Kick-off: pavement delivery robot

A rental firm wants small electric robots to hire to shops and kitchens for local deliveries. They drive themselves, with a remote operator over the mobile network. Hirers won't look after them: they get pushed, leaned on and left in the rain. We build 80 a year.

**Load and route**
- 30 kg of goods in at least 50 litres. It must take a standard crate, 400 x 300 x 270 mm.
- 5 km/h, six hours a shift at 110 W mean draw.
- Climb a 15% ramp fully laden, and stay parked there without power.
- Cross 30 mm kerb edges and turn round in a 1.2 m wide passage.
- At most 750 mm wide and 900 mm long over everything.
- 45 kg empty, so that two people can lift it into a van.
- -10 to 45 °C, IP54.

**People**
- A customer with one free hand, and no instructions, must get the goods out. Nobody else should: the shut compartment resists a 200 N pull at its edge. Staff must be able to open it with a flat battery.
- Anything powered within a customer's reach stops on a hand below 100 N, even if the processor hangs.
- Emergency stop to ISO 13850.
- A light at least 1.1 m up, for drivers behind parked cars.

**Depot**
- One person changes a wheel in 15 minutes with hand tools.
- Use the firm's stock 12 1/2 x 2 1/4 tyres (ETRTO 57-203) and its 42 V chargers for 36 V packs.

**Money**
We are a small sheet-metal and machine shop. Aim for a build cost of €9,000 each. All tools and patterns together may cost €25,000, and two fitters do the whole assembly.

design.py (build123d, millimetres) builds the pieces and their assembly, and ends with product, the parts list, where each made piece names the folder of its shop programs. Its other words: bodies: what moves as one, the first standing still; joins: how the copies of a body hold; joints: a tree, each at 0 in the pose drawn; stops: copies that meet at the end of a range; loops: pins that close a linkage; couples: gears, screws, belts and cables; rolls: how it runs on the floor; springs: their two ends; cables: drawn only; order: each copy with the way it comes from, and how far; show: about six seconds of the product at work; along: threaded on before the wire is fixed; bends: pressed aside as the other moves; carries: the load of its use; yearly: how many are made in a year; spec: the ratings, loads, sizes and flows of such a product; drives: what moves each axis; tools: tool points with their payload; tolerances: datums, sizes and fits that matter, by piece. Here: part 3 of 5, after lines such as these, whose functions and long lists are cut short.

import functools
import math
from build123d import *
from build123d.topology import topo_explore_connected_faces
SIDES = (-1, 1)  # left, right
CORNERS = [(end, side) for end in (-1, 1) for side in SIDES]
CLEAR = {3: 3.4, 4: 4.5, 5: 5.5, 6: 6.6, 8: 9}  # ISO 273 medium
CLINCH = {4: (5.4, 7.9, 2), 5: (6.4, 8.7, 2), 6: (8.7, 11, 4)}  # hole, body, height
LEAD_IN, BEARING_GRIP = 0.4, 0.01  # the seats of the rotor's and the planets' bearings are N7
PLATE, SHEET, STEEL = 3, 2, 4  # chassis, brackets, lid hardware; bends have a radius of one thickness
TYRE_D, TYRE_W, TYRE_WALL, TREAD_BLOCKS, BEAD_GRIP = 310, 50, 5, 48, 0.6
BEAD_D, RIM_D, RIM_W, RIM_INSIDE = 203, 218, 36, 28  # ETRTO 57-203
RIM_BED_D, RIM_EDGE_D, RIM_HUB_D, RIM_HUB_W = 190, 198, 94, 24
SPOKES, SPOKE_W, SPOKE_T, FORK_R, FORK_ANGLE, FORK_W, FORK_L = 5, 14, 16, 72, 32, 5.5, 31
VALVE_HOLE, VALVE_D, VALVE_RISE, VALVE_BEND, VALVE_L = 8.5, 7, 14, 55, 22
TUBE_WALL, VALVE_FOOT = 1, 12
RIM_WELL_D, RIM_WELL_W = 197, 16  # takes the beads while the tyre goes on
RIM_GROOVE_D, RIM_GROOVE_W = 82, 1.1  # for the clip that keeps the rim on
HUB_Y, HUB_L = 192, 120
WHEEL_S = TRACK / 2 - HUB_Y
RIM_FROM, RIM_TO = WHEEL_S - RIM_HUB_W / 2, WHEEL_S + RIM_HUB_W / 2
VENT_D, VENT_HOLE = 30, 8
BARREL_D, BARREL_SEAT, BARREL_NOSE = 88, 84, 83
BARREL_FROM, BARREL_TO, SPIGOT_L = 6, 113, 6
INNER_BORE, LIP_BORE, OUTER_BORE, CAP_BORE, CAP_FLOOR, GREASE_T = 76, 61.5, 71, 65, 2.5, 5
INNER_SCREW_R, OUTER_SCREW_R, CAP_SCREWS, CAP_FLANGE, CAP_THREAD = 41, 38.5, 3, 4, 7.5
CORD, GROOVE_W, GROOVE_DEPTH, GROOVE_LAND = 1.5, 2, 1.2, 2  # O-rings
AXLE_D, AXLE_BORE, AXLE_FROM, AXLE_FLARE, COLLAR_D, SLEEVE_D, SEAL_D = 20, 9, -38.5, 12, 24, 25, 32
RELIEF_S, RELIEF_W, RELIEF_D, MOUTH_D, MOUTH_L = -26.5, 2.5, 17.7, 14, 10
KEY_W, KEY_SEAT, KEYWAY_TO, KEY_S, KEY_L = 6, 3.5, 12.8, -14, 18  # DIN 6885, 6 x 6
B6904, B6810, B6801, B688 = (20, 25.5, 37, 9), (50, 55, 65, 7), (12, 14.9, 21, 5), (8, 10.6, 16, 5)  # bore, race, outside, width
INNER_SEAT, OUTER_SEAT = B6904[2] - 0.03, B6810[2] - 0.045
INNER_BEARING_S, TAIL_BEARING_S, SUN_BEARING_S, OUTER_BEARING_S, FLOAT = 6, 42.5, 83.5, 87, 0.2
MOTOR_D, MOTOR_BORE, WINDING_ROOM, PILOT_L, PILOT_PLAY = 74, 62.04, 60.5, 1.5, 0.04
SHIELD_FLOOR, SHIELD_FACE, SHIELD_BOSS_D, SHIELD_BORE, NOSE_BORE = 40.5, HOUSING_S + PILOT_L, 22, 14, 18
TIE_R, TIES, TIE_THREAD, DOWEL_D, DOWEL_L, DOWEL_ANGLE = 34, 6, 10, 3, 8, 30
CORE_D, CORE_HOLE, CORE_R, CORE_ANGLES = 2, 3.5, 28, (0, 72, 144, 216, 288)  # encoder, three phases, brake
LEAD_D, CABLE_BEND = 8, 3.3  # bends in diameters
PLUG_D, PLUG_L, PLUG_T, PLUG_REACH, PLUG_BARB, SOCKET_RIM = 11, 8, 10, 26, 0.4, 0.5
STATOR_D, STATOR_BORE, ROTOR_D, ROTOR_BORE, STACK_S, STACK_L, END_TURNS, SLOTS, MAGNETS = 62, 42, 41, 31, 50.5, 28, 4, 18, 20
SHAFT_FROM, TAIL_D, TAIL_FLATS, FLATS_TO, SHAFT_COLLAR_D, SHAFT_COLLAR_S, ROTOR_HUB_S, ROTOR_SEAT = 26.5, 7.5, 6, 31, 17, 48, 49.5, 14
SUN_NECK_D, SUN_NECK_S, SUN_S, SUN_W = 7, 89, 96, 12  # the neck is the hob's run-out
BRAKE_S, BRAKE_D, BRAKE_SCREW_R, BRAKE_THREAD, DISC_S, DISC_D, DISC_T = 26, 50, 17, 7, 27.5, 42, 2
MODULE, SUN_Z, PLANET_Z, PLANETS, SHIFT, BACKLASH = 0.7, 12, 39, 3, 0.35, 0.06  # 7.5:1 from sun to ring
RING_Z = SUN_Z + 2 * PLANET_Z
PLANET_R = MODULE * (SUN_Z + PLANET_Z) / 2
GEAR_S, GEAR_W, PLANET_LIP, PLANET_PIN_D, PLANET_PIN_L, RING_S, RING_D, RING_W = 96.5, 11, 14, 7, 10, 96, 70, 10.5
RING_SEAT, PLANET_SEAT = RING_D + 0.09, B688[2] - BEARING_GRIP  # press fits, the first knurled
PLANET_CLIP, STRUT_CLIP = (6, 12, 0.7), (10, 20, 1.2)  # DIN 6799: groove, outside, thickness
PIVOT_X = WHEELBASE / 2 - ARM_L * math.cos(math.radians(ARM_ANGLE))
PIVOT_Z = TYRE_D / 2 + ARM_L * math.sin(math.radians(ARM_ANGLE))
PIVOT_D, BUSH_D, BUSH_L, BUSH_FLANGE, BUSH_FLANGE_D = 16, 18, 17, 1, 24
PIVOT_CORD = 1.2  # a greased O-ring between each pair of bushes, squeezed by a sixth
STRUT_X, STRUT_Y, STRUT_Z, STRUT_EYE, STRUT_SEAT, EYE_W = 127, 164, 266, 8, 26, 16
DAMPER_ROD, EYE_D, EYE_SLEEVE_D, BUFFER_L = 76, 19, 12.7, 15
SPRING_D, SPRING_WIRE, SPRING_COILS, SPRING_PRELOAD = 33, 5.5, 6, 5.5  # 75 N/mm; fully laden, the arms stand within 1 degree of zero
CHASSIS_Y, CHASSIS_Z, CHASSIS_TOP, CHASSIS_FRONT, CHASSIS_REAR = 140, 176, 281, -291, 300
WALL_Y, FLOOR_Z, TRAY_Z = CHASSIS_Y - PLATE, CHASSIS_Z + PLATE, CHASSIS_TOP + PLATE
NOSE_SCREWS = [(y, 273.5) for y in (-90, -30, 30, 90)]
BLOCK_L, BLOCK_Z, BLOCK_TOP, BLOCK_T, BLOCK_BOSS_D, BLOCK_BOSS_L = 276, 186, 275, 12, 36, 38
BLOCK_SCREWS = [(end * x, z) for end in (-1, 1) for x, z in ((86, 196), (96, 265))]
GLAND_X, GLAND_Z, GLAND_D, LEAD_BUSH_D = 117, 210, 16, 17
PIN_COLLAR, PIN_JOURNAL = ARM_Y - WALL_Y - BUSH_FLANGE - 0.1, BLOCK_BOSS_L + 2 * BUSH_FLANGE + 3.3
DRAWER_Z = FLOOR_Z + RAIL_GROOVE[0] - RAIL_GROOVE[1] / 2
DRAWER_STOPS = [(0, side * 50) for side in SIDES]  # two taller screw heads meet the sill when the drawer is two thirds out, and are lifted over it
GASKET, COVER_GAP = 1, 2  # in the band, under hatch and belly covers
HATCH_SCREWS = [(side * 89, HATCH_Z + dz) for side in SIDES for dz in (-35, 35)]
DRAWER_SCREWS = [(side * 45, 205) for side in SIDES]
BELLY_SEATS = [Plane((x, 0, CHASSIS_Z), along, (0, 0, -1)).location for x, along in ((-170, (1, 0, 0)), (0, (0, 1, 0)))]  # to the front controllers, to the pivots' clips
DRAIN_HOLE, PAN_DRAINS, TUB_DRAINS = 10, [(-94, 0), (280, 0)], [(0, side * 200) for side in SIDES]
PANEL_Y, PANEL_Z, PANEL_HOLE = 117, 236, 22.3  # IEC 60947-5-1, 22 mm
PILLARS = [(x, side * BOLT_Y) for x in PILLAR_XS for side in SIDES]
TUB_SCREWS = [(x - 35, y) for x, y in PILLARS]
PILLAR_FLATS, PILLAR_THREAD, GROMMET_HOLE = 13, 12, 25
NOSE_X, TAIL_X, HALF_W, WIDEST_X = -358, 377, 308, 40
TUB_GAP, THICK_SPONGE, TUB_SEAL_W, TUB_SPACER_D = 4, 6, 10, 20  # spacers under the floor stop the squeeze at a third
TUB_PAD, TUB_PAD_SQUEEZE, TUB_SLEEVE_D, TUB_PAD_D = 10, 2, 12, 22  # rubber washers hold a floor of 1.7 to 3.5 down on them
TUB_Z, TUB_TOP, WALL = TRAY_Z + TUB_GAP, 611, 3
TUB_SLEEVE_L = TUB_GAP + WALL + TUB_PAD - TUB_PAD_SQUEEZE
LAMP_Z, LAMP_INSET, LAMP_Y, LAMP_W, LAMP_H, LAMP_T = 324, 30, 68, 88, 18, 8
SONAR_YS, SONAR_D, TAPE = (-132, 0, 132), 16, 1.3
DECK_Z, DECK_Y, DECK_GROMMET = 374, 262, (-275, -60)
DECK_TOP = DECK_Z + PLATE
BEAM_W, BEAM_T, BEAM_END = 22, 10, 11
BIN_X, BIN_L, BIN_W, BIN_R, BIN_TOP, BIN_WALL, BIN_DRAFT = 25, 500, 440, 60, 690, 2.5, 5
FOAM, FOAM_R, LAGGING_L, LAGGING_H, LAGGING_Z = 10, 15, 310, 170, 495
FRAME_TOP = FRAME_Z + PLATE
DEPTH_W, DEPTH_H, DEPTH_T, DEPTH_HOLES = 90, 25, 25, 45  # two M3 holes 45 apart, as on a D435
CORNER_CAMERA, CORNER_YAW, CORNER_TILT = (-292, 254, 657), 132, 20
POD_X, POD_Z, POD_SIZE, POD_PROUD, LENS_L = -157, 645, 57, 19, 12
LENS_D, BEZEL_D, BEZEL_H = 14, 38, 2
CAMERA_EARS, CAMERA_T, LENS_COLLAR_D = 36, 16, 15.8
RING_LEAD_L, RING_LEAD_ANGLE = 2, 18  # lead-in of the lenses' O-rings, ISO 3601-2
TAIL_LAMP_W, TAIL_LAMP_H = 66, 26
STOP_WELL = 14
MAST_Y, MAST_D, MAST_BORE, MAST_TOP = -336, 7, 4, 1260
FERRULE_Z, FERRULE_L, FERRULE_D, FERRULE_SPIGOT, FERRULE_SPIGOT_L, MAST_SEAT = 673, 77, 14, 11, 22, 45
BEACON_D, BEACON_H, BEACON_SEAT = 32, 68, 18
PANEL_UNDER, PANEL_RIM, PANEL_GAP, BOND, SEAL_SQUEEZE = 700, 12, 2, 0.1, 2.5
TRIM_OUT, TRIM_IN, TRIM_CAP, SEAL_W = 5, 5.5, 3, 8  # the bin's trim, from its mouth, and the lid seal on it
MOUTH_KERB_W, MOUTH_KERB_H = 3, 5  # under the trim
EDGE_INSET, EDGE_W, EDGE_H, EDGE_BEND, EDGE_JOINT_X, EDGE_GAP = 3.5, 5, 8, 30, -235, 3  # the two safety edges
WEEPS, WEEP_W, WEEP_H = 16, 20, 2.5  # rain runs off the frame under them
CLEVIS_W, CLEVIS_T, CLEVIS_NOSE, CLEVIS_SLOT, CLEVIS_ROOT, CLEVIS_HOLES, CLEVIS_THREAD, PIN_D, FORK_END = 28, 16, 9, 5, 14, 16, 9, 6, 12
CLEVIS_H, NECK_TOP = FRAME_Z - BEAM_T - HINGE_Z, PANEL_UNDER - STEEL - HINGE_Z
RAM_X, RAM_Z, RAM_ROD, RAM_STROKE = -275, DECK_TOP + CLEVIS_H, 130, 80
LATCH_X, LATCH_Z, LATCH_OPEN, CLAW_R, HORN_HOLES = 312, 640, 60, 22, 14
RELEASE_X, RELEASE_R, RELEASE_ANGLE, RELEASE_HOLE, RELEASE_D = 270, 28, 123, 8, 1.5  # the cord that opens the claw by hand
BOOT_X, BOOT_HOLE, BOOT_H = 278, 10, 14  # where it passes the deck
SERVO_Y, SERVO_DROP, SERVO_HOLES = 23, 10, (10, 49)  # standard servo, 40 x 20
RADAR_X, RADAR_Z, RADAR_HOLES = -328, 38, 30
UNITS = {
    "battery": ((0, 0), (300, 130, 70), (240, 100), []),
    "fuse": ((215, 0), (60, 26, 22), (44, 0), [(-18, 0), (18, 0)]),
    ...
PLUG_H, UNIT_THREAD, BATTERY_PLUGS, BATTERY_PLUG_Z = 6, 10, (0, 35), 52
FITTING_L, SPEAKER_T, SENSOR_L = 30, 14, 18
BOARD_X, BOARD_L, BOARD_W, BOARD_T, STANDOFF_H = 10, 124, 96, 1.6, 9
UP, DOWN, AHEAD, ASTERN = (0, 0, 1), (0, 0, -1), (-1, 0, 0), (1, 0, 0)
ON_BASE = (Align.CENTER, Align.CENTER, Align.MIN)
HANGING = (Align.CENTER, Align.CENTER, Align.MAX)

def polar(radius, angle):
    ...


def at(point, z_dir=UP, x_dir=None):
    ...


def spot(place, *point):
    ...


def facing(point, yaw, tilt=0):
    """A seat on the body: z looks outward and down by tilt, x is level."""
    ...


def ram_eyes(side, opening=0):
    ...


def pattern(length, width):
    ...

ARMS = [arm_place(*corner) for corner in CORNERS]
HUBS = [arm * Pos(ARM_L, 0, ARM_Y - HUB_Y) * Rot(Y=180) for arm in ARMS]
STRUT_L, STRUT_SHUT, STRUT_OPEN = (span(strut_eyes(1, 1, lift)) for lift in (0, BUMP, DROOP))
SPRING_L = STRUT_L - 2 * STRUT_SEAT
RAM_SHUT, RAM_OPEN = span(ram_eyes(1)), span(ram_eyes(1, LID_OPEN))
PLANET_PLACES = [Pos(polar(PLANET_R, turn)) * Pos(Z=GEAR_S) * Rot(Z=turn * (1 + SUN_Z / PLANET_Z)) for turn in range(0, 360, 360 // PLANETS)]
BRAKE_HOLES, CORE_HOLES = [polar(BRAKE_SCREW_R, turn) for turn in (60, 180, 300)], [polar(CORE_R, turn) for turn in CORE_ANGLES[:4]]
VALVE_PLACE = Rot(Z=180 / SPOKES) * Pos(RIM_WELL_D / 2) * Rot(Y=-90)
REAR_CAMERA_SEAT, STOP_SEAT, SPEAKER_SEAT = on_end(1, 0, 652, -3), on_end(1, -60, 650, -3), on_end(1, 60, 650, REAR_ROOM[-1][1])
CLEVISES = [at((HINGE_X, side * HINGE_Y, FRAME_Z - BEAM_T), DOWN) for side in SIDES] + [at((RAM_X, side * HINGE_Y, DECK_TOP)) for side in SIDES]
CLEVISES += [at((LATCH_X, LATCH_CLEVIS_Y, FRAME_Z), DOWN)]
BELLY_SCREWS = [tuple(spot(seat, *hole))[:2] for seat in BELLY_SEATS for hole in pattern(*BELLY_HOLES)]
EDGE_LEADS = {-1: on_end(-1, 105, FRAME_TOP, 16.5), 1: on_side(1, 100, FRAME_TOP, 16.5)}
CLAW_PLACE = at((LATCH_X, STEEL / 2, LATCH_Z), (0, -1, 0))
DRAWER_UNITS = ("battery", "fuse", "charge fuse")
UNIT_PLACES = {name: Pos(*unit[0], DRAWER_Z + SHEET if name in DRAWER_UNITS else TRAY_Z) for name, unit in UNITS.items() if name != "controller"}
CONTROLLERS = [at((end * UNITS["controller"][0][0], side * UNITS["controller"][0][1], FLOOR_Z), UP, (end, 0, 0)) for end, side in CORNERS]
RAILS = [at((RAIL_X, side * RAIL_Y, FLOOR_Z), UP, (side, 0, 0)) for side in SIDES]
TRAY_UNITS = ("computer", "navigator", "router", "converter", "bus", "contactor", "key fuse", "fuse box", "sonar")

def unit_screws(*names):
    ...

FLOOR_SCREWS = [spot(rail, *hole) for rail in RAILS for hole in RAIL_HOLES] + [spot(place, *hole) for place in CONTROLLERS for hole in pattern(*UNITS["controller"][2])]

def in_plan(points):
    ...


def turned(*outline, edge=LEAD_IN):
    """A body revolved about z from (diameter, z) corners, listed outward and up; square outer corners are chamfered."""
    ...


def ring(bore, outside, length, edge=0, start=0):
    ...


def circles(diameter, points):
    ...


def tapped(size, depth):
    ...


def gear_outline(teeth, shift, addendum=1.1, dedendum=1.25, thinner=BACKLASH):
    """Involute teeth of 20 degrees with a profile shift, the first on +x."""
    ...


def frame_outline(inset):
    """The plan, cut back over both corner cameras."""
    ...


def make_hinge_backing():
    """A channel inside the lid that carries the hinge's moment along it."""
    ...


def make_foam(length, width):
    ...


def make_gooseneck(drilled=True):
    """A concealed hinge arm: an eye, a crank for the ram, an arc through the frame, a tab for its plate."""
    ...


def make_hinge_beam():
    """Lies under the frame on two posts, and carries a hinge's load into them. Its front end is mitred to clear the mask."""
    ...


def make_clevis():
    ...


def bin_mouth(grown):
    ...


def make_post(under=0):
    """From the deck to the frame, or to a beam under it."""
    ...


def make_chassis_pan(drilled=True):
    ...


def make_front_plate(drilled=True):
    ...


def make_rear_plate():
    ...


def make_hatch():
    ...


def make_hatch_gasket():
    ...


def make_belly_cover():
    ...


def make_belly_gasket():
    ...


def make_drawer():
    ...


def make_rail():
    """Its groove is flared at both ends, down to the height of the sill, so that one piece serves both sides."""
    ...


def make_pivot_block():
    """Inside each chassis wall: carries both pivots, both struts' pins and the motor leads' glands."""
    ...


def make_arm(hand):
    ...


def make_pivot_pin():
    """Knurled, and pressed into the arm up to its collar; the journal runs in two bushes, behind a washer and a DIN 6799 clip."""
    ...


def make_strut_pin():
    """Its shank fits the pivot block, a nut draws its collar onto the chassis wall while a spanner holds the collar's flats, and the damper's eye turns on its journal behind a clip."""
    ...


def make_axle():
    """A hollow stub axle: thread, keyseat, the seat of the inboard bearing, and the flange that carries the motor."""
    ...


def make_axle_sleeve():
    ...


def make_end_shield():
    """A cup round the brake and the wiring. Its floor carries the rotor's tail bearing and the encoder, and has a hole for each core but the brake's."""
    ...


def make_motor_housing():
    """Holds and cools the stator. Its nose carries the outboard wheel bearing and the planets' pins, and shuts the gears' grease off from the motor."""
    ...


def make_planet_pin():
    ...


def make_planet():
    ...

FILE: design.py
def sun_blank():
    tip, seat, end = MODULE * (SUN_Z + 2 + 2 * SHIFT), ROTOR_SEAT + 0.05, SUN_S + SUN_W
    journal, shoulder = TAIL_BEARING_S - 1, TAIL_BEARING_S + B688[3]
    return turned((0, SHAFT_FROM), (TAIL_D, SHAFT_FROM), (TAIL_D, journal), (B688[0], journal + 0.5), (B688[0], shoulder), (9.6, shoulder), (10.6, SHAFT_COLLAR_S),
                  (SHAFT_COLLAR_D, SHAFT_COLLAR_S), (SHAFT_COLLAR_D, ROTOR_HUB_S), (seat, ROTOR_HUB_S), (seat, SUN_BEARING_S - FLOAT), (B6801[0], SUN_BEARING_S - FLOAT),
                  (B6801[0], SUN_NECK_S), (tip, SUN_NECK_S), (tip, end), (0, end))


def make_sun():
    """The rotor's shaft, with flats for the brake disc at one end and the sun's teeth at the other."""
    with BuildPart() as shaft:
        add(sun_blank())
        add(ring(SUN_NECK_D, SHAFT_COLLAR_D, SUN_S - SUN_NECK_S, start=SUN_NECK_S), mode=Mode.SUBTRACT)
        with BuildSketch(Plane.XY.offset(SUN_S)):
            Circle(SHAFT_COLLAR_D / 2)
            add(gear_outline(SUN_Z, SHIFT), mode=Mode.SUBTRACT)
        extrude(amount=SUN_W, dir=UP, mode=Mode.SUBTRACT)
        with Locations(*[(0, side * (TAIL_FLATS + 4) / 2, SHAFT_FROM) for side in SIDES]):
            Box(TAIL_D, 4, FLATS_TO - SHAFT_FROM, align=ON_BASE, mode=Mode.SUBTRACT)
    return shaft.part


def make_rotor_hub():
    """Pressed on the shaft's knurl; the magnet ring is bonded on it, against its shoulder."""
    seat, end = ROTOR_BORE - 0.04, STACK_S + STACK_L
    with BuildPart() as hub:
        add(turned((ROTOR_SEAT, ROTOR_HUB_S), (ROTOR_BORE + 3, ROTOR_HUB_S), (ROTOR_BORE + 3, STACK_S), (seat, STACK_S), (seat, end), (ROTOR_SEAT, end)))
    return hub.part


def ring_gear_gaps():
    return gear_outline(RING_Z, -SHIFT, 1.25, 1.1, -BACKLASH)


def ring_gear_blank():
    bore, seat = MODULE * (RING_Z - 2 - 2 * SHIFT), RING_SEAT
    return turned((bore, 0), (seat - 0.8, 0), (seat, 0.4), (seat, RING_W - 0.4), (seat - 0.8, RING_W), (bore, RING_W), edge=0)


def make_ring_gear():
    with BuildPart() as gear:
        add(ring_gear_blank())
        extrude(ring_gear_gaps(), amount=RING_W, dir=UP, mode=Mode.SUBTRACT)
    return gear.part


def cap_screw_places(inner):
    radius, place = (INNER_SCREW_R, Pos(Z=BARREL_FROM) * Rot(X=180)) if inner else (OUTER_SCREW_R, Pos(Z=BARREL_TO))
    return [place * Pos(polar(radius, 360 * k / CAP_SCREWS)) for k in range(CAP_SCREWS)]


def make_barrel():
    seat, lip = BARREL_SEAT + 0.09, OUTER_BEARING_S + B6810[3]
    with BuildPart() as barrel:
        add(turned((INNER_BORE, BARREL_FROM), (BARREL_D, BARREL_FROM), (BARREL_D, RIM_FROM), (seat, RIM_FROM), (seat, RIM_TO + 4), (BARREL_NOSE, RIM_TO + 5),
                   (BARREL_NOSE, BARREL_TO), (OUTER_BORE, BARREL_TO), (OUTER_BORE, RING_S + RING_W + 0.5), (RING_D, RING_S + RING_W), (RING_D, RING_S),
                   (LIP_BORE, RING_S), (LIP_BORE, lip), (OUTER_SEAT, lip), (OUTER_SEAT, OUTER_BEARING_S), (INNER_BORE, OUTER_BEARING_S)))
        add(ring(RIM_GROOVE_D, BARREL_D, RIM_GROOVE_W, start=RIM_TO), mode=Mode.SUBTRACT)
        with Locations(*cap_screw_places(True), *cap_screw_places(False)):
            add(tapped(3, CAP_THREAD), mode=Mode.SUBTRACT)
    return barrel.part


def make_inner_cap():
    spigot, face, end = INNER_BORE - 0.04, BARREL_FROM - CAP_FLANGE, INNER_BEARING_S + B6904[3]
    with BuildPart() as cap:
        add(turned((SEAL_D, 0), (70, 0), (74, face), (BARREL_D, face), (BARREL_D, BARREL_FROM), (spigot, BARREL_FROM), (spigot, BARREL_FROM + SPIGOT_L),
                   (46, BARREL_FROM + SPIGOT_L), (46, end), (INNER_SEAT, end), (INNER_SEAT, INNER_BEARING_S), (SEAL_D, INNER_BEARING_S)))
        add(ring(INNER_BORE - 2 * GROOVE_DEPTH, 80, GROOVE_W, start=BARREL_FROM + GROOVE_LAND), mode=Mode.SUBTRACT)
        with PolarLocations(INNER_SCREW_R, CAP_SCREWS):
            Hole(CLEAR[3] / 2)
    return cap.part


def make_outer_cap():
    """Covers the gears and keeps the ring gear in."""
    spigot, top = OUTER_BORE - 0.04, HUB_L - BARREL_TO
    with BuildPart() as cap:
        add(turned((CAP_BORE, -SPIGOT_L), (spigot, -SPIGOT_L), (spigot, 0), (BARREL_NOSE, 0), (BARREL_NOSE, CAP_FLANGE), (70, CAP_FLANGE), (70, top - 1.5),
                   (67, top), (VENT_HOLE, top), (VENT_HOLE, CAP_FLOOR), (CAP_BORE, CAP_FLOOR)))
        add(ring(OUTER_BORE - 2 * GROOVE_DEPTH, 80, GROOVE_W, start=-GROOVE_LAND - GROOVE_W), mode=Mode.SUBTRACT)
        with PolarLocations(OUTER_SCREW_R, CAP_SCREWS):
            Hole(CLEAR[3] / 2)
    return cap.part


def spoked(rim, hub):
    """Joins rim and hub by five forked spokes with a flute down each face of the stem, drafted from the wheel's middle plane."""
    root = RIM_HUB_D / 2 - 3
    with BuildPart() as spoke:
        with BuildSketch() as fork:
            with Locations((root, 0)):
                Rectangle(FORK_R + 1 - root, SPOKE_W, align=(Align.MIN, Align.CENTER))
            for side in SIDES:
                with Locations(Location((FORK_R, side * (SPOKE_W - FORK_W) / 2), side * FORK_ANGLE) * Pos(-3, 0)):
                    Rectangle(FORK_L, FORK_W, align=(Align.MIN, Align.CENTER))
            fillet([v for v in fork.vertices() if abs(v.X - FORK_R) < 5], 2)
        extrude(amount=SPOKE_T / 2, taper=3)
        with Locations(((RIM_HUB_D / 2 + FORK_R) / 2 + 2, 0, SPOKE_T / 2 + 1.5)):
            Cylinder(3.5, 40, rotation=(0, 90, 0), mode=Mode.SUBTRACT)
        mirror(about=Plane.XY)
    with BuildPart() as wheel:
        add([rim, hub])
        with PolarLocations(0, SPOKES):
            add(spoke.part)
        fillet([edge for edge in wheel.edges(Select.NEW) if abs((edge % 0.5).Z) > 0.9], 2.5)
    return wheel.part


def make_rim():
    edge, seat, half = RIM_W / 2, RIM_INSIDE / 2, RIM_HUB_W / 2
    flange = [(RIM_BED_D + 1, SPOKE_T / 2 + 1), (RIM_EDGE_D, seat), (BEAD_D + 1, edge), (RIM_D - 2, edge), (RIM_D, edge - 1), (RIM_D, seat), (BEAD_D, seat)]
    with BuildPart() as rim:
        add(spoked(turned((RIM_BED_D, 0), *[(d, -z) for d, z in flange], *flange[::-1], edge=0),
                   turned((BARREL_SEAT, -half), (RIM_HUB_D - 1, -half), (RIM_HUB_D, 0), (RIM_HUB_D - 1, half), (BARREL_SEAT, half))))
        add(ring(RIM_WELL_D, RIM_D, RIM_WELL_W, start=-RIM_WELL_W / 2), mode=Mode.SUBTRACT)
        with Locations(VALVE_PLACE):
            Hole(VALVE_HOLE / 2, 10)
    return rim.part


# ---------------------------------------------------------------- bought parts, drawn to their sizes

CAP_HEAD = {3: 5.5, 4: 7, 6: 10}
BUTTON_HEAD = {3: (5.7, 1.65), 4: (7.6, 2.2), 5: (9.5, 2.75), 6: (10.5, 3.3), 8: (14, 4.4)}


def with_socket(body, across, top, depth):
    with BuildPart() as screw:
        add(body)
        with BuildSketch(Plane.XY.offset(top)):
            RegularPolygon(across / 2, 6, major_radius=False)
        extrude(amount=-depth, mode=Mode.SUBTRACT)
    return screw.part


def shank(size, length):
    return [(0, -length), (0.8 * size, -length), (size, 0.1 * size - length), (size, 0)]


def make_cap_screw(size, length):
    head = CAP_HEAD[size]
    return with_socket(turned(*shank(size, length), (head, 0), (head, 0.9 * size), (0.9 * head, size), (0, size), edge=0), 0.8 * size, size, 0.55 * size)


def make_button_screw(size, length):
    head, high = BUTTON_HEAD[size]
    dome = [(head, 0), (head, 0.15 * high), (0.9 * head, 0.4 * high), (0.45 * head, high), (0, high)]
    return with_socket(turned(*shank(size, length), *dome, edge=0), 0.62 * size, high, 0.6 * high)


def make_tapping_screw():
    return with_socket(turned((0, -9.5), (0.6, -9.5), (2.9, -7.2), (2.9, 0), (5.5, 0), (5.5, 1.4), (3.6, 2.4), (0, 2.4), edge=0), 2, 2.4, 1.3)


def make_nut(size, across, high):
    with BuildPart() as nut:
        with BuildSketch():
            RegularPolygon(across / 2, 6, major_radius=False)
        extrude(amount=high)
        add(turned((size, 0), (across - 0.2, 0), (1.2 * across, across / 13), (1.2 * across, high - across / 13), (across - 0.2, high), (size, high), edge=0), mode=Mode.INTERSECT)
    return nut.part


def make_flange_nut(size, across, high, flange, rim):
    with BuildPart() as nut:
        add(make_nut(size, across, high))
        add(turned((size, 0), (flange, 0), (flange, rim), (size, 2 * rim), edge=0))
    return nut.part


def make_clinch_nut(size):
    hole, body, high = CLINCH[size]
    return turned((size, -0.9), (hole, -0.9), (hole, 0), (body, 0), (body, high), (size, high), edge=0)


def make_clip(groove, outside, thickness):
    with BuildPart() as clip:
        add(ring(groove, outside, thickness))
        Box(outside, 0.85 * groove, 3 * thickness, align=(Align.MIN, Align.CENTER, Align.CENTER), mode=Mode.SUBTRACT)
    return clip.part


def make_rim_clip():
    with BuildPart() as clip:
        add(ring(RIM_GROOVE_D, 91, 1))
        Box(RIM_HUB_D, 5, 3, align=(Align.MIN, Align.CENTER, Align.CENTER), mode=Mode.SUBTRACT)
    return clip.part


def make_bearing(bore, race, outside, width):
    return ring(bore, race, width, 0.3), ring(race + 0.2, outside, width, 0.3)  # two rings without balls and seals


def make_o_ring(inside, cord=CORD):
    with BuildPart() as seal:
        Torus((inside + cord) / 2, cord / 2)
    return seal.part


def plug_nose(play):
    """Keyed by a flat, with a bead that snaps into the socket and seals there."""
    nose, bead = PLUG_D + 2 * play, PLUG_D + 2 * (play + PLUG_BARB)
    with BuildPart() as body:
        add(turned((0, 0), (nose, 0), (nose, 2 - play), (bead, 2.3 - play), (bead, 3 + play), (nose, 4 + play), (nose, PLUG_L), (0, PLUG_L), edge=0))
        with Locations((PLUG_D - 1.5 + play, 0, PLUG_L)):
            Box(PLUG_D, PLUG_D, 3.5 - play, align=HANGING, mode=Mode.SUBTRACT)
    return body.part


def make_motor_socket():
    with BuildPart() as body:
        add(turned((0, 0), (MOUTH_D + 3, 0), (MOUTH_D + 3, SOCKET_RIM), (MOUTH_D - BOND, SOCKET_RIM), (MOUTH_D - BOND, MOUTH_L), (0, MOUTH_L), edge=0))
        add(plug_nose(0.03), mode=Mode.SUBTRACT)
    return body.part


def make_motor_plug():
    with BuildPart() as body:
        with BuildSketch():
            Circle(AXLE_D / 2)
            Rectangle(PLUG_REACH, LEAD_D + 4, align=(Align.MIN, Align.CENTER))
        extrude(amount=-PLUG_T)
        fillet(body.edges().group_by(Axis.Z)[0], 1)
        add(plug_nose(0))
    return body.part


def make_key():
    with BuildPart() as key:
        with BuildSketch(Plane((AXLE_D / 2 - KEY_SEAT, 0, 0), UP, ASTERN)):
            SlotOverall(KEY_L, KEY_W)
        extrude(amount=KEY_W)
    return key.part


def make_stator():
    with BuildPart() as stator:
        with BuildSketch():
            Circle(STATOR_D / 2)
            Circle(STATOR_D / 2 - 2, mode=Mode.SUBTRACT)
            with PolarLocations((STATOR_D + STATOR_BORE) / 4 - 1, SLOTS):
                Rectangle((STATOR_D - STATOR_BORE) / 2, 3.4)
            Circle(STATOR_BORE / 2, mode=Mode.SUBTRACT)
        extrude(amount=STACK_L)
    return stator.part


def make_winding():
    """A bundle in each slot, and the potted end turns on both sides."""
    with BuildPart() as winding:
        with PolarLocations((STATOR_D + STATOR_BORE) / 4 - 0.7, SLOTS, 180 / SLOTS):
            Box(6.6, 4, STACK_L, align=ON_BASE)
        add([ring(STATOR_BORE + 1.5, WINDING_ROOM - 1, END_TURNS, start=start) for start in (-END_TURNS, STACK_L)])
    return winding.part


def make_magnet_ring():
    with BuildPart() as rotor:
        add(ring(ROTOR_BORE, ROTOR_D, STACK_L))
        with PolarLocations(ROTOR_D / 2, MAGNETS):
            Box(5, 1, STACK_L, align=ON_BASE, mode=Mode.SUBTRACT)
    return rotor.part


def make_encoder_head():
    """A ring-shaped board, with a tongue for its lead and the winding's thermistor."""
    with BuildPart() as head:
        with BuildSketch():
            Circle(BRAKE_SCREW_R + 4)
            Rectangle(CORE_R + 2, 8, align=(Align.MIN, Align.CENTER))
            Circle(SHIELD_BOSS_D / 2 + 0.5, mode=Mode.SUBTRACT)
            add(circles(CLEAR[3], BRAKE_HOLES), mode=Mode.SUBTRACT)
        extrude(amount=BOARD_T)
    return head.part


def make_brake():
    low, high = DISC_S - 0.1, DISC_S + DISC_T + 0.1
    with BuildPart() as brake:
        add(turned((SHIELD_BORE, BRAKE_S), (BRAKE_D, BRAKE_S), (BRAKE_D, SHIELD_FLOOR), (SHIELD_BORE, SHIELD_FLOOR),
                   (SHIELD_BORE, high), (DISC_D + 2, high), (DISC_D + 2, low), (SHIELD_BORE, low), edge=0))
        with Locations(*[hole + (0, 0, SHIELD_FLOOR) for hole in BRAKE_HOLES]):
            Hole(1.5, BRAKE_THREAD)
    return brake.part


def make_brake_disc():
    with BuildPart() as disc:
        Cylinder(DISC_D / 2, DISC_T, align=ON_BASE)
        with BuildSketch():
            Circle(TAIL_D / 2 + 0.03)
            Rectangle(TAIL_D + 1, TAIL_FLATS + 0.06, mode=Mode.INTERSECT)
        extrude(amount=DISC_T, mode=Mode.SUBTRACT)
    return disc.part


def carcass(wall, *below):
    """The tyre's section so far in from its outside; below the rim's flanges it runs through these radii and half widths."""
    bead, flange, crown = RIM_INSIDE / 2 - wall, RIM_D / 2 + 0.5 + wall / 2, TYRE_D / 2 - wall
    below = below or [((BEAD_D - BEAD_GRIP) / 2, bead)]
    with BuildSketch() as section:
        with BuildLine():
            ThreePointArc((flange, -bead), (crown, 0), (flange, bead))
            Polyline((flange, bead), *below, *[(r, -half) for r, half in below[::-1]], (flange, -bead))
        make_face()
    return section.sketch


def make_tyre():
    middle = Vector(TYRE_D / 2 - TYRE_W / 2, 0)
    with BuildPart() as tyre:
        with BuildSketch(Plane.XZ):
            add(carcass(0))
            add(carcass(TYRE_WALL), mode=Mode.SUBTRACT)
            with Locations(*[Location(middle + polar(TYRE_W / 2, angle), angle) for angle in (-32, -11, 11, 32)]):
                Rectangle(4, 2, mode=Mode.SUBTRACT)
        revolve(axis=Axis.Z)
        for angle, length, phase in ((-48, 15, 0.25), (0, 9, 0.75), (48, 15, 0.25)):
            with PolarLocations(middle.X, TREAD_BLOCKS, phase * 360 / TREAD_BLOCKS):
                with Locations(Rot(Y=angle) * Pos(TYRE_W / 2)):
                    Box(3.4, 2.5, length, mode=Mode.SUBTRACT)
    return tyre.part


def make_inner_tube():
    """Blown up, it fills the tyre and the rim's well, and holds the beads apart on their seats."""
    with BuildPart() as tube:
        with BuildSketch(Plane.XZ):
            for wall, mode in ((0, Mode.ADD), (TUBE_WALL, Mode.SUBTRACT)):
                add(carcass(TYRE_WALL + wall, (BEAD_D / 2, RIM_WELL_W / 2 - wall), (RIM_WELL_D / 2 + wall, RIM_WELL_W / 2 - 1 - wall)), mode=mode)
        revolve(axis=Axis.Z)
        with Locations(VALVE_PLACE):
            Cylinder(VALVE_HOLE / 2 - 0.05, 4 * TUBE_WALL, mode=Mode.SUBTRACT)
    return tube.part


def make_valve():
    knee = Vector(0, 0, VALVE_RISE)
    heading = Vector(UP).rotate(Axis.Y, VALVE_BEND).rotate(Axis.Z, 50)
    with BuildPart() as valve:
        with BuildLine():
            FilletPolyline((0, 0, 0.1), knee, knee + heading * VALVE_L, radius=VALVE_D)
        with BuildSketch(Plane.XY.offset(0.1)):
            Circle(VALVE_D / 2)
        sweep()
        add(ring(0, VALVE_HOLE - 0.1, 7 + TUBE_WALL, start=-TUBE_WALL))
        add(ring(0, VALVE_FOOT, TUBE_WALL, start=0.1 - 2 * TUBE_WALL))
        with Locations(at(knee + heading * (VALVE_L + 1), heading, heading.cross(Vector(UP)))):
            Cylinder(VALVE_D / 2 + 1, 10, align=HANGING)
    return valve.part


def make_damper_body():
    bottom = STRUT_SHUT - DAMPER_ROD
    with BuildPart() as body:
        Cylinder(EYE_D / 2, EYE_W - 0.4, rotation=(0, 90, 0))
        add(turned((0, 6), (14, 6), (14, 12), (21, 14), (21, STRUT_SEAT - 6), (34, STRUT_SEAT - 6), (34, STRUT_SEAT), (21, STRUT_SEAT), (21, 74), (0, 74), edge=0))
        Cylinder(EYE_SLEEVE_D / 2 + 0.03, 20, rotation=(0, 90, 0), mode=Mode.SUBTRACT)
        add(ring(0, 16, STRUT_OPEN - STRUT_SHUT + 8, start=bottom), mode=Mode.SUBTRACT)
        add(ring(0, 8.1, 50, start=bottom), mode=Mode.SUBTRACT)
    return body.part


def make_damper_rod():
    with BuildPart() as rod:
        Cylinder(EYE_D / 2, EYE_W - 0.4, rotation=(0, 90, 0))
        add(turned((0, 6), (14, 6), (14, 12), (21, 16), (21, STRUT_SEAT - 5), (12, STRUT_SEAT - 5), (12, STRUT_SEAT), (21, STRUT_SEAT), (21, STRUT_SEAT + 3),
                   (8, STRUT_SEAT + 3), (8, DAMPER_ROD - 8), (15.9, DAMPER_ROD - 8), (15.9, DAMPER_ROD), (0, DAMPER_ROD), edge=0))
        Cylinder(EYE_SLEEVE_D / 2 + 0.03, 20, rotation=(0, 90, 0), mode=Mode.SUBTRACT)
    return rod.part

def make_spring_retainer():
    """Slides into the rod's groove; its lip then stands round the spring's last coil, so that it can't slide out again."""
    with BuildPart() as retainer:
        add(turned((12, -5), (24, -5), (SPRING_D + 3, -2), (SPRING_D + 3, 2.5), (SPRING_D + 0.4, 2.5), (SPRING_D + 0.4, 0), (12, 0), edge=0))
        Box(20, 12, 12, align=(Align.MIN, Align.CENTER, Align.CENTER), mode=Mode.SUBTRACT)
        Box(20, 21.4, 3, align=(Align.MIN, Align.CENTER, Align.MIN), mode=Mode.SUBTRACT)
    return retainer.part


def make_ram_body(motor):
    """The cylinder of the gas spring, or the lid actuator's tube with its gearbox and motor."""
    with BuildPart() as body:
        with BuildSketch(Plane.YZ):
            SlotCenterPoint((0, 7), (0, 0), 13)
            Circle(PIN_D / 2 + 0.05, mode=Mode.SUBTRACT)
        extrude(amount=CLEVIS_SLOT / 2 - 0.2, both=True)
        add(ring(0, 22, RAM_SHUT - 41, 1, start=14))
        if motor:
            with BuildSketch(Plane((17, 0, 14))):
                SlotOverall(70, 36)
            extrude(amount=24)
            with Locations((33, 0, 38)):
                Cylinder(16, 62, align=ON_BASE)
        add(ring(0, 14, RAM_STROKE + 10, start=RAM_OPEN - RAM_STROKE - RAM_ROD), mode=Mode.SUBTRACT)
        add(ring(0, 10.1, RAM_SHUT, start=RAM_SHUT - RAM_ROD), mode=Mode.SUBTRACT)
    return body.part


def make_ram_rod():
    with BuildPart() as rod:
        with BuildSketch(Plane.YZ):
            SlotCenterPoint((0, 9), (0, 0), 12)
            Circle(PIN_D / 2, mode=Mode.SUBTRACT)
        extrude(amount=FORK_END / 2, both=True)
        add(turned((0, 16), (10, 16), (10, RAM_ROD - 10), (13.9, RAM_ROD - 10), (13.9, RAM_ROD), (0, RAM_ROD), edge=0))
        Box(STEEL + 0.6, 20, 36, mode=Mode.SUBTRACT)
    return rod.part


def make_clevis_pin(grip):
    return turned((0, -2), (10, -2), (10, 0), (PIN_D - 0.05, 0), (PIN_D - 0.05, grip + 0.2), (5, grip + 0.2), (5, grip + 0.95),
                  (PIN_D - 0.05, grip + 0.95), (PIN_D - 0.05, grip + 2.5), (5, grip + 3), (0, grip + 3), edge=0)


def make_servo():
    with BuildPart() as servo:
        with Locations((0, -SERVO_DROP, -6)):
            Box(20, 40, 38, align=HANGING)
        with BuildSketch(Plane((0, -SERVO_DROP, STEEL / 2 - SERVO_Y))):
            Rectangle(18, 56)
            add(circles(CLEAR[3], pattern(*SERVO_HOLES)), mode=Mode.SUBTRACT)
        extrude(amount=2.5)
        Cylinder(3.03, 18, align=HANGING, mode=Mode.SUBTRACT)
    return servo.part


def make_servo_horn():
    with BuildPart() as horn:
        add(turned((0, -17.9), (6, -17.9), (6, -5.5), (21, -5.5), (21, 0), (0, 0), edge=0))
        with Locations(*pattern(HORN_HOLES, 0)):
            Hole(1.5)
    return horn.part


def make_unit(name, fins=0):
    """A boxed electrical unit with keyed plugs above; those on the tray have a flange, the others M4 holes below."""
    _, (length, width, high), holes, plugs = UNITS[name]
    with BuildPart() as unit:
        with BuildSketch():
            RectangleRounded(length, width, 4)
        extrude(amount=high)
        if fins:
            with Locations((0, 0, high)), GridLocations(0, 7, 1, fins):
                Box(length, 4, 20, mode=Mode.SUBTRACT)
        for x, y in plugs:
            with Locations((x, y, high)):
                Box(9, 12, PLUG_H, align=ON_BASE)
        if name in TRAY_UNITS:
            with BuildSketch():
                RectangleRounded(max(length, holes[0] + 12), max(width, holes[1] + 12), 4)
                add(circles(5, pattern(*holes)), mode=Mode.SUBTRACT)
            extrude(amount=SHEET)
        else:
            with Locations(*pattern(*holes)):
                Hole(2, UNIT_THREAD)
    return unit.part


def make_depth_case():
    with BuildPart() as case:
        with BuildSketch():
            SlotOverall(DEPTH_W, DEPTH_H)
        extrude(amount=-DEPTH_T)
        with BuildSketch():
            SlotOverall(DEPTH_W - 3, DEPTH_H - 3)
        extrude(amount=-2, mode=Mode.SUBTRACT)
        with Locations((0, 0, -DEPTH_T)):
            Box(12, 6.5, PLUG_H, align=HANGING)
            with Locations(*pattern(DEPTH_HOLES, 0)):
                Hole(1.5, 4.5)
    return case.part


def make_depth_glass():
    with BuildPart() as glass:
        with BuildSketch():
            SlotOverall(DEPTH_W - 3, DEPTH_H - 3)
        extrude(amount=-2)
        with Locations((-32, 0), (-11, 0), (18, 0), (33, 0)):
            Hole(4.5, 1)
    return glass.part


def make_camera():
    with BuildPart() as camera:
        with BuildSketch(Plane.XY.offset(-LENS_L)):
            RectangleRounded(CAMERA_EARS + 8, 25, 4)
            add(circles(3.2, pattern(CAMERA_EARS, 0)), mode=Mode.SUBTRACT)
        extrude(amount=-2)
        with Locations((0, 0, -LENS_L)):
            Box(25, 24, CAMERA_T, align=HANGING)
        add(turned((0, -LENS_L), (LENS_D, -LENS_L), (LENS_D, -2.5), (11, -2), (7, -0.8), (0, -0.3), edge=0))
        add(ring(0, LENS_COLLAR_D, RING_LEAD_L, start=-LENS_L))  # the lens' lock ring pushes the O-ring past the lead-in, and keeps it there
    return camera.part


def make_lamp(width, high, columns):
    with BuildPart() as lamp:
        with BuildSketch():
            RectangleRounded(width, high, 2)
        extrude(amount=-LAMP_T)
        with GridLocations(width / columns, high / 2, columns, 2):
            Cone(3.6, 2, 1.2, align=ON_BASE)
    return lamp.part


def make_panel_fitting(knob, high, depth):
    """A 22 mm panel switch or socket: bezel, knob, threaded barrel."""
    return turned((0, -depth), (22, -depth), (22, 0), (29, 0), (29, 4), (20, 4), (20, high / 2), (knob, high / 2), (knob, high - 2), (knob - 6, high), (0, high), edge=0)


def make_gland():
    bore = LEAD_D + 0.2
    with BuildPart() as gland:
        add(turned((bore, -8), (GLAND_D, -8), (GLAND_D, 5.5), (21.2, 5.5), (21.2, 19), (15.2, 25), (bore, 25), edge=0))
        add(make_nut(GLAND_D, 19, 3.5))
    return gland.part


def make_lead_bush():
    bore, lip = LEAD_D + 1, LEAD_BUSH_D + 4
    return turned((bore, 0.2 - PLATE), (LEAD_BUSH_D, 0.2 - PLATE), (LEAD_BUSH_D, 0), (lip, 0), (lip, 1.5), (bore, 1.5))


def make_grommet():
    bore, lip = GROMMET_HOLE - 4, GROMMET_HOLE + 3
    return turned((bore, -1.5), (lip, -1.5), (lip, 0), (GROMMET_HOLE, 0), (GROMMET_HOLE, PLATE), (lip, PLATE), (lip, PLATE + 1.5), (bore, PLATE + 1.5), edge=0)


def make_drain_valve():
    # Lets water out downward, and none in; its slit is drawn shut
    return turned((0, -4), (5, -4), (DRAIN_HOLE + 4, -1), (DRAIN_HOLE + 4, 0), (DRAIN_HOLE, 0), (DRAIN_HOLE, PLATE), (DRAIN_HOLE + 2, PLATE),
                  (DRAIN_HOLE, PLATE + 0.8), (6, PLATE + 0.8), (6, -1), (0, -3), edge=0)


def make_release_knob():
    """Parked in the tray's hole, which it shuts; it is pulled down from the battery hatch."""
    return turned((0, -11), (20, -11), (20, -8), (7, -6), (7, -2), (12, -2), (12, 0), (RELEASE_HOLE, 0), (RELEASE_HOLE, PLATE),
                  (RELEASE_HOLE + 1, PLATE), (4, PLATE + 3), (0, PLATE + 3), edge=0)


def make_cord_boot():
    """Its tip grips the release cord, and sheds what runs down it onto the deck."""
    lip, bore, top = BOOT_HOLE + 4, BOOT_HOLE - 4, PLATE + BOOT_H
    return turned((bore, -1.5), (lip - 2, -1.5), (lip - 2, 0), (BOOT_HOLE, 0), (BOOT_HOLE, PLATE), (lip, PLATE), (lip, PLATE + 1.5), (BOOT_HOLE, PLATE + 2),
                  (RELEASE_D + 2, top), (RELEASE_D, top), (RELEASE_D, top - 3), (bore, PLATE), edge=0)


def make_pillar():
    with BuildPart() as pillar:
        with BuildSketch():
            RegularPolygon(PILLAR_FLATS / 2, 6, major_radius=False)
        extrude(amount=DECK_Z - TRAY_Z)
        add(turned(*shank(6, PILLAR_THREAD), (0, 0), edge=0))
        with Locations((0, 0, DECK_Z - TRAY_Z)):
            Hole(3, PILLAR_THREAD)
    return pillar.part


def make_safety_edge(end):
    """One of two switch strips that together run right round the frame's edge under the lid's skirt, with weep notches in its foot and a cap over its lead."""
    with BuildPart() as strip:
        with BuildSketch() as track:
            add(frame_outline(EDGE_INSET))
            fillet([v for v in track.vertices() if (Vector(v.X, abs(v.Y)) - Vector(CORNER_CAMERA[:2])).dot(polar(1, CORNER_YAW)) > 0], EDGE_BEND)
            offset(amount=-EDGE_W, mode=Mode.SUBTRACT)
        extrude(amount=EDGE_H, dir=UP)
        fillet(strip.edges().group_by(Axis.Z)[-1], 2)
        split(bisect_by=Plane((EDGE_JOINT_X + end * EDGE_GAP / 2, 0, 0), z_dir=(end, 0, 0)))
        with PolarLocations(HALF_W, WEEPS):
            Box(HALF_W, WEEP_W, 2 * WEEP_H, mode=Mode.SUBTRACT)
        with Locations(Pos(Z=-FRAME_TOP) * EDGE_LEADS[end] * Pos(Z=-5)):
            Box(14, EDGE_H - 3, 15, align=(Align.CENTER, Align.MIN, Align.MIN))
    return strip.part


def make_lid_seal():
    """The sponge bulb on the bin's trim: it shuts the bin off from the frame and its slots."""
    with BuildPart() as seal:
        extrude(bin_mouth(SEAL_W - TRIM_IN) - bin_mouth(-TRIM_IN), amount=PANEL_UNDER + SEAL_SQUEEZE - BIN_TOP - TRIM_CAP, dir=UP)
        fillet(seal.edges().filter_by(Plane.XY), 2.5)
    return seal.part


def make_mouth_kerb():
    """Keeps water on the frame out of the gap round the bin."""
    with BuildPart() as kerb:
        extrude(bin_mouth(TRIM_OUT) - bin_mouth(TRIM_OUT - MOUTH_KERB_W), amount=MOUTH_KERB_H, dir=UP)
    return kerb.part


def make_bin_trim():
    """Grips the bin's cut edge, and laps over the kerb on the frame."""
    leg = BIN_TOP - FRAME_TOP
    with BuildPart() as trim:
        with BuildSketch(Plane.XY.offset(-leg)):
            add(bin_mouth(TRIM_OUT))
            add(bin_mouth(-TRIM_IN), mode=Mode.SUBTRACT)
        extrude(amount=leg + TRIM_CAP)
        fillet(trim.edges().group_by(Axis.Z)[-1], 2)
        with BuildSketch(Plane.XY.offset(-leg)):
            add(bin_mouth(TRIM_OUT + 1))
            add(bin_mouth(TRIM_OUT - MOUTH_KERB_W - 0.5), mode=Mode.SUBTRACT)
        extrude(amount=MOUTH_KERB_H, mode=Mode.SUBTRACT)
        extrude(bin_mouth(-0.3) - bin_mouth(-BIN_WALL - 0.3), amount=leg, dir=DOWN, mode=Mode.SUBTRACT)
    return trim.part


def make_beacon():
    return turned((MAST_D + 0.1, 0), (13, 0), (15, 8), (BEACON_D, 14), (BEACON_D, 22), (14, 22), (14, BEACON_H - 7), (BEACON_D, BEACON_H - 7),
                  (BEACON_D, BEACON_H - 2), (BEACON_D - 6, BEACON_H), (0, BEACON_H), (0, BEACON_SEAT), (MAST_D + 0.1, BEACON_SEAT), edge=0)


def make_battery():
    length = UNITS["battery"][1][0]
    with BuildPart() as battery:
        add(make_unit("battery"))
        with Locations(*[(length / 2, y, BATTERY_PLUG_Z) for y in BATTERY_PLUGS]):
            Box(2 * PLUG_H, 21, 10)
        with Locations(*DRAWER_STOPS):
            Hole(2, UNIT_THREAD)
    return battery.part


# ---------------------------------------------------------------- assembly

FLIP = Rot(X=180)
BLOCKS = [at((0, side * WALL_Y, PIVOT_Z), (0, -side, 0), (side, 0, 0)) for side in SIDES]
PIVOTS = [at((end * PIVOT_X, side * WALL_Y, PIVOT_Z), (0, -side, 0), DOWN) for end, side in CORNERS]
STRUT_PINS = [at((end * STRUT_X, side * CHASSIS_Y, STRUT_Z), (0, side, 0), (end, 0, 0)) for end, side in CORNERS]
WHEELS = [hub * Pos(Z=WHEEL_S) * Rot(Z=turn) for hub, turn in zip(HUBS, (80, 20, 125, 50))]
PLANET_SEATS = [hub * planet for hub in HUBS for planet in PLANET_PLACES]
RAMS = [ram_eyes(side) for side in SIDES]
PIN_SEATS = [at(spot(clevis, 0, 0, CLEVIS_H), (0, -side, 0), AHEAD) for clevis, side in zip(CLEVISES, SIDES * 2)]
FORK_SEATS = [at(eyes[1], (0, -side, 0), AHEAD) for eyes, side in zip(RAMS, SIDES)]
PANEL_SEATS = [at((CHASSIS_REAR, side * PANEL_Y, PANEL_Z), ASTERN, UP) for side in SIDES] + [STOP_SEAT * Pos(Z=-STOP_WELL)]
BIN_LEAN = (BIN_TOP - LAGGING_Z) * math.tan(math.radians(BIN_DRAFT))
LAGGING_SEATS = [facing(Vector(BIN_X, 0, LAGGING_Z) + polar(size / 2 - BIN_LEAN, yaw), yaw, BIN_DRAFT) for yaw, size in ((0, BIN_L), (90, BIN_W), (180, BIN_L), (270, BIN_W))]
RADAR_PLACE = facing((RADAR_X, 0, DECK_TOP + RADAR_Z), 180)
LID_DECK = PANEL_UNDER + WALL + BOND
MAST_Z = FERRULE_Z + FERRULE_L - MAST_SEAT
BEACON_Z = MAST_TOP - BEACON_H
BLOCK_SEATS = [at((x, side * CHASSIS_Y, z), (0, side, 0)) for side in SIDES for x, z in BLOCK_SCREWS]
FLOOR_SEATS = [at((x, y, CHASSIS_Z), DOWN) for x, y in in_plan(FLOOR_SCREWS)]
NOSE_SEATS = [at((CHASSIS_FRONT, y, z), AHEAD) for y, z in NOSE_SCREWS]
GASKET_SEATS = [at((CHASSIS_REAR, y, z), ASTERN) for y, z in HATCH_SCREWS] + [at((x, y, CHASSIS_Z), DOWN) for x, y in BELLY_SCREWS]
COVER_SEATS = [seat * Pos(Z=COVER_GAP + PLATE) for seat in GASKET_SEATS + [at((CHASSIS_REAR, y, z), ASTERN) for y, z in DRAWER_SCREWS]]
SERVO_SEATS = [CLAW_PLACE * Pos(x, y - SERVO_DROP, STEEL / 2 - SERVO_Y) for x, y in pattern(*SERVO_HOLES)]

if __name__ == "__main__":
    button = functools.cache(make_button_screw)
    clinch, nut = functools.cache(make_clinch_nut), functools.cache(make_nut)
    block, rail, gland, grommet, controller = make_pivot_block(), make_rail(), make_gland(), make_grommet(), make_unit("controller")
    arms = {hand: make_arm(hand) for hand in SIDES}
    bush = turned((PIVOT_D + 0.03, -BUSH_FLANGE), (BUSH_FLANGE_D, -BUSH_FLANGE), (BUSH_FLANGE_D, 0), (BUSH_D, 0),
                  (BUSH_D, BUSH_L - BUSH_FLANGE), (PIVOT_D + 0.03, BUSH_L - BUSH_FLANGE), edge=0.3)
    pivot_pin, pivot_washer, pivot_clip, small_clip = make_pivot_pin(), ring(17, 30, 3), make_clip(12, 23, 1.3), make_clip(5, 11, 0.7)
    damper_body, damper_rod, retainer, strut_pin = make_damper_body(), make_damper_rod(), make_spring_retainer(), make_strut_pin()
    spring, buffer = ring(SPRING_D - 2 * SPRING_WIRE, SPRING_D, SPRING_L), ring(8, 19, BUFFER_L, 2)
    eye_sleeve, rim_ring, strut_clip = ring(STRUT_EYE + 0.1, EYE_SLEEVE_D, EYE_W, start=-EYE_W / 2), make_rim_clip(), make_clip(*STRUT_CLIP)
    vent = turned((0, -2.5), (VENT_HOLE - BOND, -2.5), (VENT_HOLE - BOND, 0), (VENT_D, 0), (VENT_D, 1.5), (0, 1.5))
    axle, sleeve, arm_key, motor_socket, motor_plug = make_axle(), make_axle_sleeve(), make_key(), make_motor_socket(), make_motor_plug()
    shield, housing, dowel, tie_screw = make_end_shield(), make_motor_housing(), ring(0, DOWEL_D, DOWEL_L, 0.3), make_cap_screw(3, 35)
    planet, planet_pin, planet_clip, sun, ring_gear = make_planet(), make_planet_pin(), make_clip(*PLANET_CLIP), make_sun(), make_ring_gear()
    rotor_hub, magnet_ring, stator, winding = make_rotor_hub(), make_magnet_ring(), make_stator(), make_winding()
    encoder_head, encoder_ring, brake, brake_disc = make_encoder_head(), ring(SHAFT_COLLAR_D + BOND, 27, ROTOR_HUB_S - SHAFT_COLLAR_S), make_brake(), make_brake_disc()
    grease = ring(2 * PLANET_R, CAP_BORE - BOND, GREASE_T, LEAD_IN, CAP_FLOOR - GREASE_T)  # as packed into the cap, before the gears spread it
    barrel, inner_cap, outer_cap, rim, tyre, valve = make_barrel(), make_inner_cap(), make_outer_cap(), make_rim(), make_tyre(), make_valve()
    inner_tube, lip_seal, pivot_o_ring = make_inner_tube(), ring(SLEEVE_D, SEAL_D, 4, 0.3), make_o_ring(PIVOT_D, PIVOT_CORD)
    inner_o_ring, outer_o_ring = (make_o_ring(bore - 2 * GROOVE_DEPTH) for bore in (INNER_BORE, OUTER_BORE))
    b6904, b6810, b6801, b688 = (make_bearing(*size) for size in (B6904, B6810, B6801, B688))
    pillar, post, hinge_post, hinge_beam, drain_valve = make_pillar(), make_post(), make_post(BEAM_T), make_hinge_beam(), make_drain_valve()
    wide_washer, standoff, insert = ring(6.6, 22, 2), ring(3, 4.2, STANDOFF_H + PLATE), ring(4, 5, 6, start=-6)
    tub_sleeve = turned((6.4, 0), (TUB_SLEEVE_D, 0), (TUB_SLEEVE_D, TUB_SLEEVE_L), (TUB_PAD_D, TUB_SLEEVE_L), (TUB_PAD_D, TUB_SLEEVE_L + 2), (6.4, TUB_SLEEVE_L + 2), edge=0)
    tub_spacer, tub_pad = ring(TUB_SLEEVE_D + 1, TUB_SPACER_D, TUB_GAP), ring(TUB_SLEEVE_D, TUB_PAD_D, TUB_PAD)
    pillar_screw, tapping_screw, cap_screw = make_cap_screw(6, 12), make_tapping_screw(), make_cap_screw(3, 10)
    depth_case, depth_glass, camera = make_depth_case(), make_depth_glass(), make_camera()
    head_lamp, tail_lamp, sonar = make_lamp(LAMP_W, LAMP_H, 8), make_lamp(TAIL_LAMP_W, TAIL_LAMP_H, 6), ring(0, SONAR_D, LAMP_T, 0.5, -LAMP_T)
    clevis, gooseneck, backing, lagging = make_clevis(), make_gooseneck(), make_hinge_backing(), make_foam(LAGGING_L, LAGGING_H)
    long_pin, short_pin, ram_rod, antenna = make_clevis_pin(CLEVIS_W), make_clevis_pin(FORK_END), make_ram_rod(), ring(0, 36, 11, 2)

    assembly = Compound(children=[
        Location() * make_chassis_pan(),  # Chassis pan-1
        Location() * make_front_plate(),  # Front plate-1
        at((CHASSIS_REAR - PLATE, 0, 0), ASTERN) * make_rear_plate(),  # Rear plate-1
        *[at((x, y, CHASSIS_TOP - PLATE), DOWN) * clinch(6) for x, y in PILLARS + TUB_SCREWS],  # Flange nut
        *[at((CHASSIS_REAR - PLATE, y, z), AHEAD) * clinch(5) for y, z in HATCH_SCREWS],  # Hatch nut
        *[Pos(x, y, FLOOR_Z) * clinch(5) for x, y in BELLY_SCREWS],  # Belly nut
        *[place * block for place in BLOCKS],  # Pivot block
        *[seat * button(6, 16) for seat in BLOCK_SEATS],  # Block screw
        *[pivot * seat * bush for pivot in PIVOTS for seat in (Pos(), Pos(Z=BLOCK_BOSS_L) * FLIP)],  # Pivot bush
        *[pivot * Pos(Z=BUSH_L - BUSH_FLANGE + PIVOT_CORD / 2) * pivot_o_ring for pivot in PIVOTS],  # Pivot O-ring
        *[at((end * GLAND_X, side * (WALL_Y - BLOCK_T), GLAND_Z), (0, -side, 0)) * gland for end, side in CORNERS],  # Cable gland
        *[at((end * GLAND_X, side * CHASSIS_Y, GLAND_Z), (0, side, 0)) * make_lead_bush() for end, side in CORNERS],  # Lead bush
        *[place * rail for place in RAILS],  # Drawer rail
        *[place * controller for place in CONTROLLERS],  # Motor controller
        *[seat * button(4, 12) for seat in FLOOR_SEATS],  # Floor screw
        PANEL_SEATS[0] * make_panel_fitting(20, 14, FITTING_L),  # Main switch-1
        PANEL_SEATS[1] * make_panel_fitting(26, 12, FITTING_L),  # Charge socket-1
        PANEL_SEATS[2] * make_panel_fitting(32, 22, FITTING_L),  # Stop button-1
        *[seat * Pos(Z=-PLATE) * FLIP * ring(22, 28, 5, 0.5) for seat in PANEL_SEATS],  # Panel nut
        Location() * make_drawer(),  # Battery drawer-1
        *[at((CHASSIS_REAR + COVER_GAP - SHEET, y, z), AHEAD) * clinch(5) for y, z in DRAWER_SCREWS],  # Drawer nut
        UNIT_PLACES["battery"] * make_battery(),  # Battery-1
        UNIT_PLACES["fuse"] * make_unit("fuse"),  # Main fuse-1
        UNIT_PLACES["charge fuse"] * make_unit("charge fuse"),  # Charge fuse-1
        *[at((x, y, DRAWER_Z), DOWN) * button(4, 10) for x, y in in_plan(unit_screws(*DRAWER_UNITS))],  # Drawer screw
        *[at((x, y, DRAWER_Z), DOWN) * make_cap_screw(4, 10) for x, y in DRAWER_STOPS],  # Drawer stop screw
        at((CHASSIS_REAR, 0, 0), ASTERN) * make_hatch_gasket(),  # Hatch gasket-1
        at((CHASSIS_REAR + COVER_GAP, 0, 0), ASTERN) * make_hatch(),  # Battery hatch-1
        *[seat * make_belly_gasket() for seat in BELLY_SEATS],  # Belly gasket
        *[seat * Pos(Z=COVER_GAP) * make_belly_cover() for seat in BELLY_SEATS],  # Belly cover
        *[Pos(x, y, z) * drain_valve for z, drains in ((CHASSIS_Z, PAN_DRAINS), (TUB_Z, TUB_DRAINS)) for x, y in drains],  # Drain valve
        *[seat * ring(5.3, 10, COVER_GAP) for seat in GASKET_SEATS],  # Gasket spacer
        *[seat * button(5, 12) for seat in COVER_SEATS],  # Hatch screw

        *[ARMS[k] * arms[1] for k in (0, 3)],  # Swing arm A
        *[ARMS[k] * arms[-1] for k in (1, 2)],  # Swing arm B
        *[arm * pivot_pin for arm in ARMS],  # Pivot pin
        *[pivot * Pos(Z=BLOCK_BOSS_L + BUSH_FLANGE + 0.1) * pivot_washer for pivot in PIVOTS],  # Pivot washer
        *[pivot * Pos(Z=PIN_JOURNAL - BUSH_FLANGE - 0.08) * pivot_clip for pivot in PIVOTS],  # Pivot clip
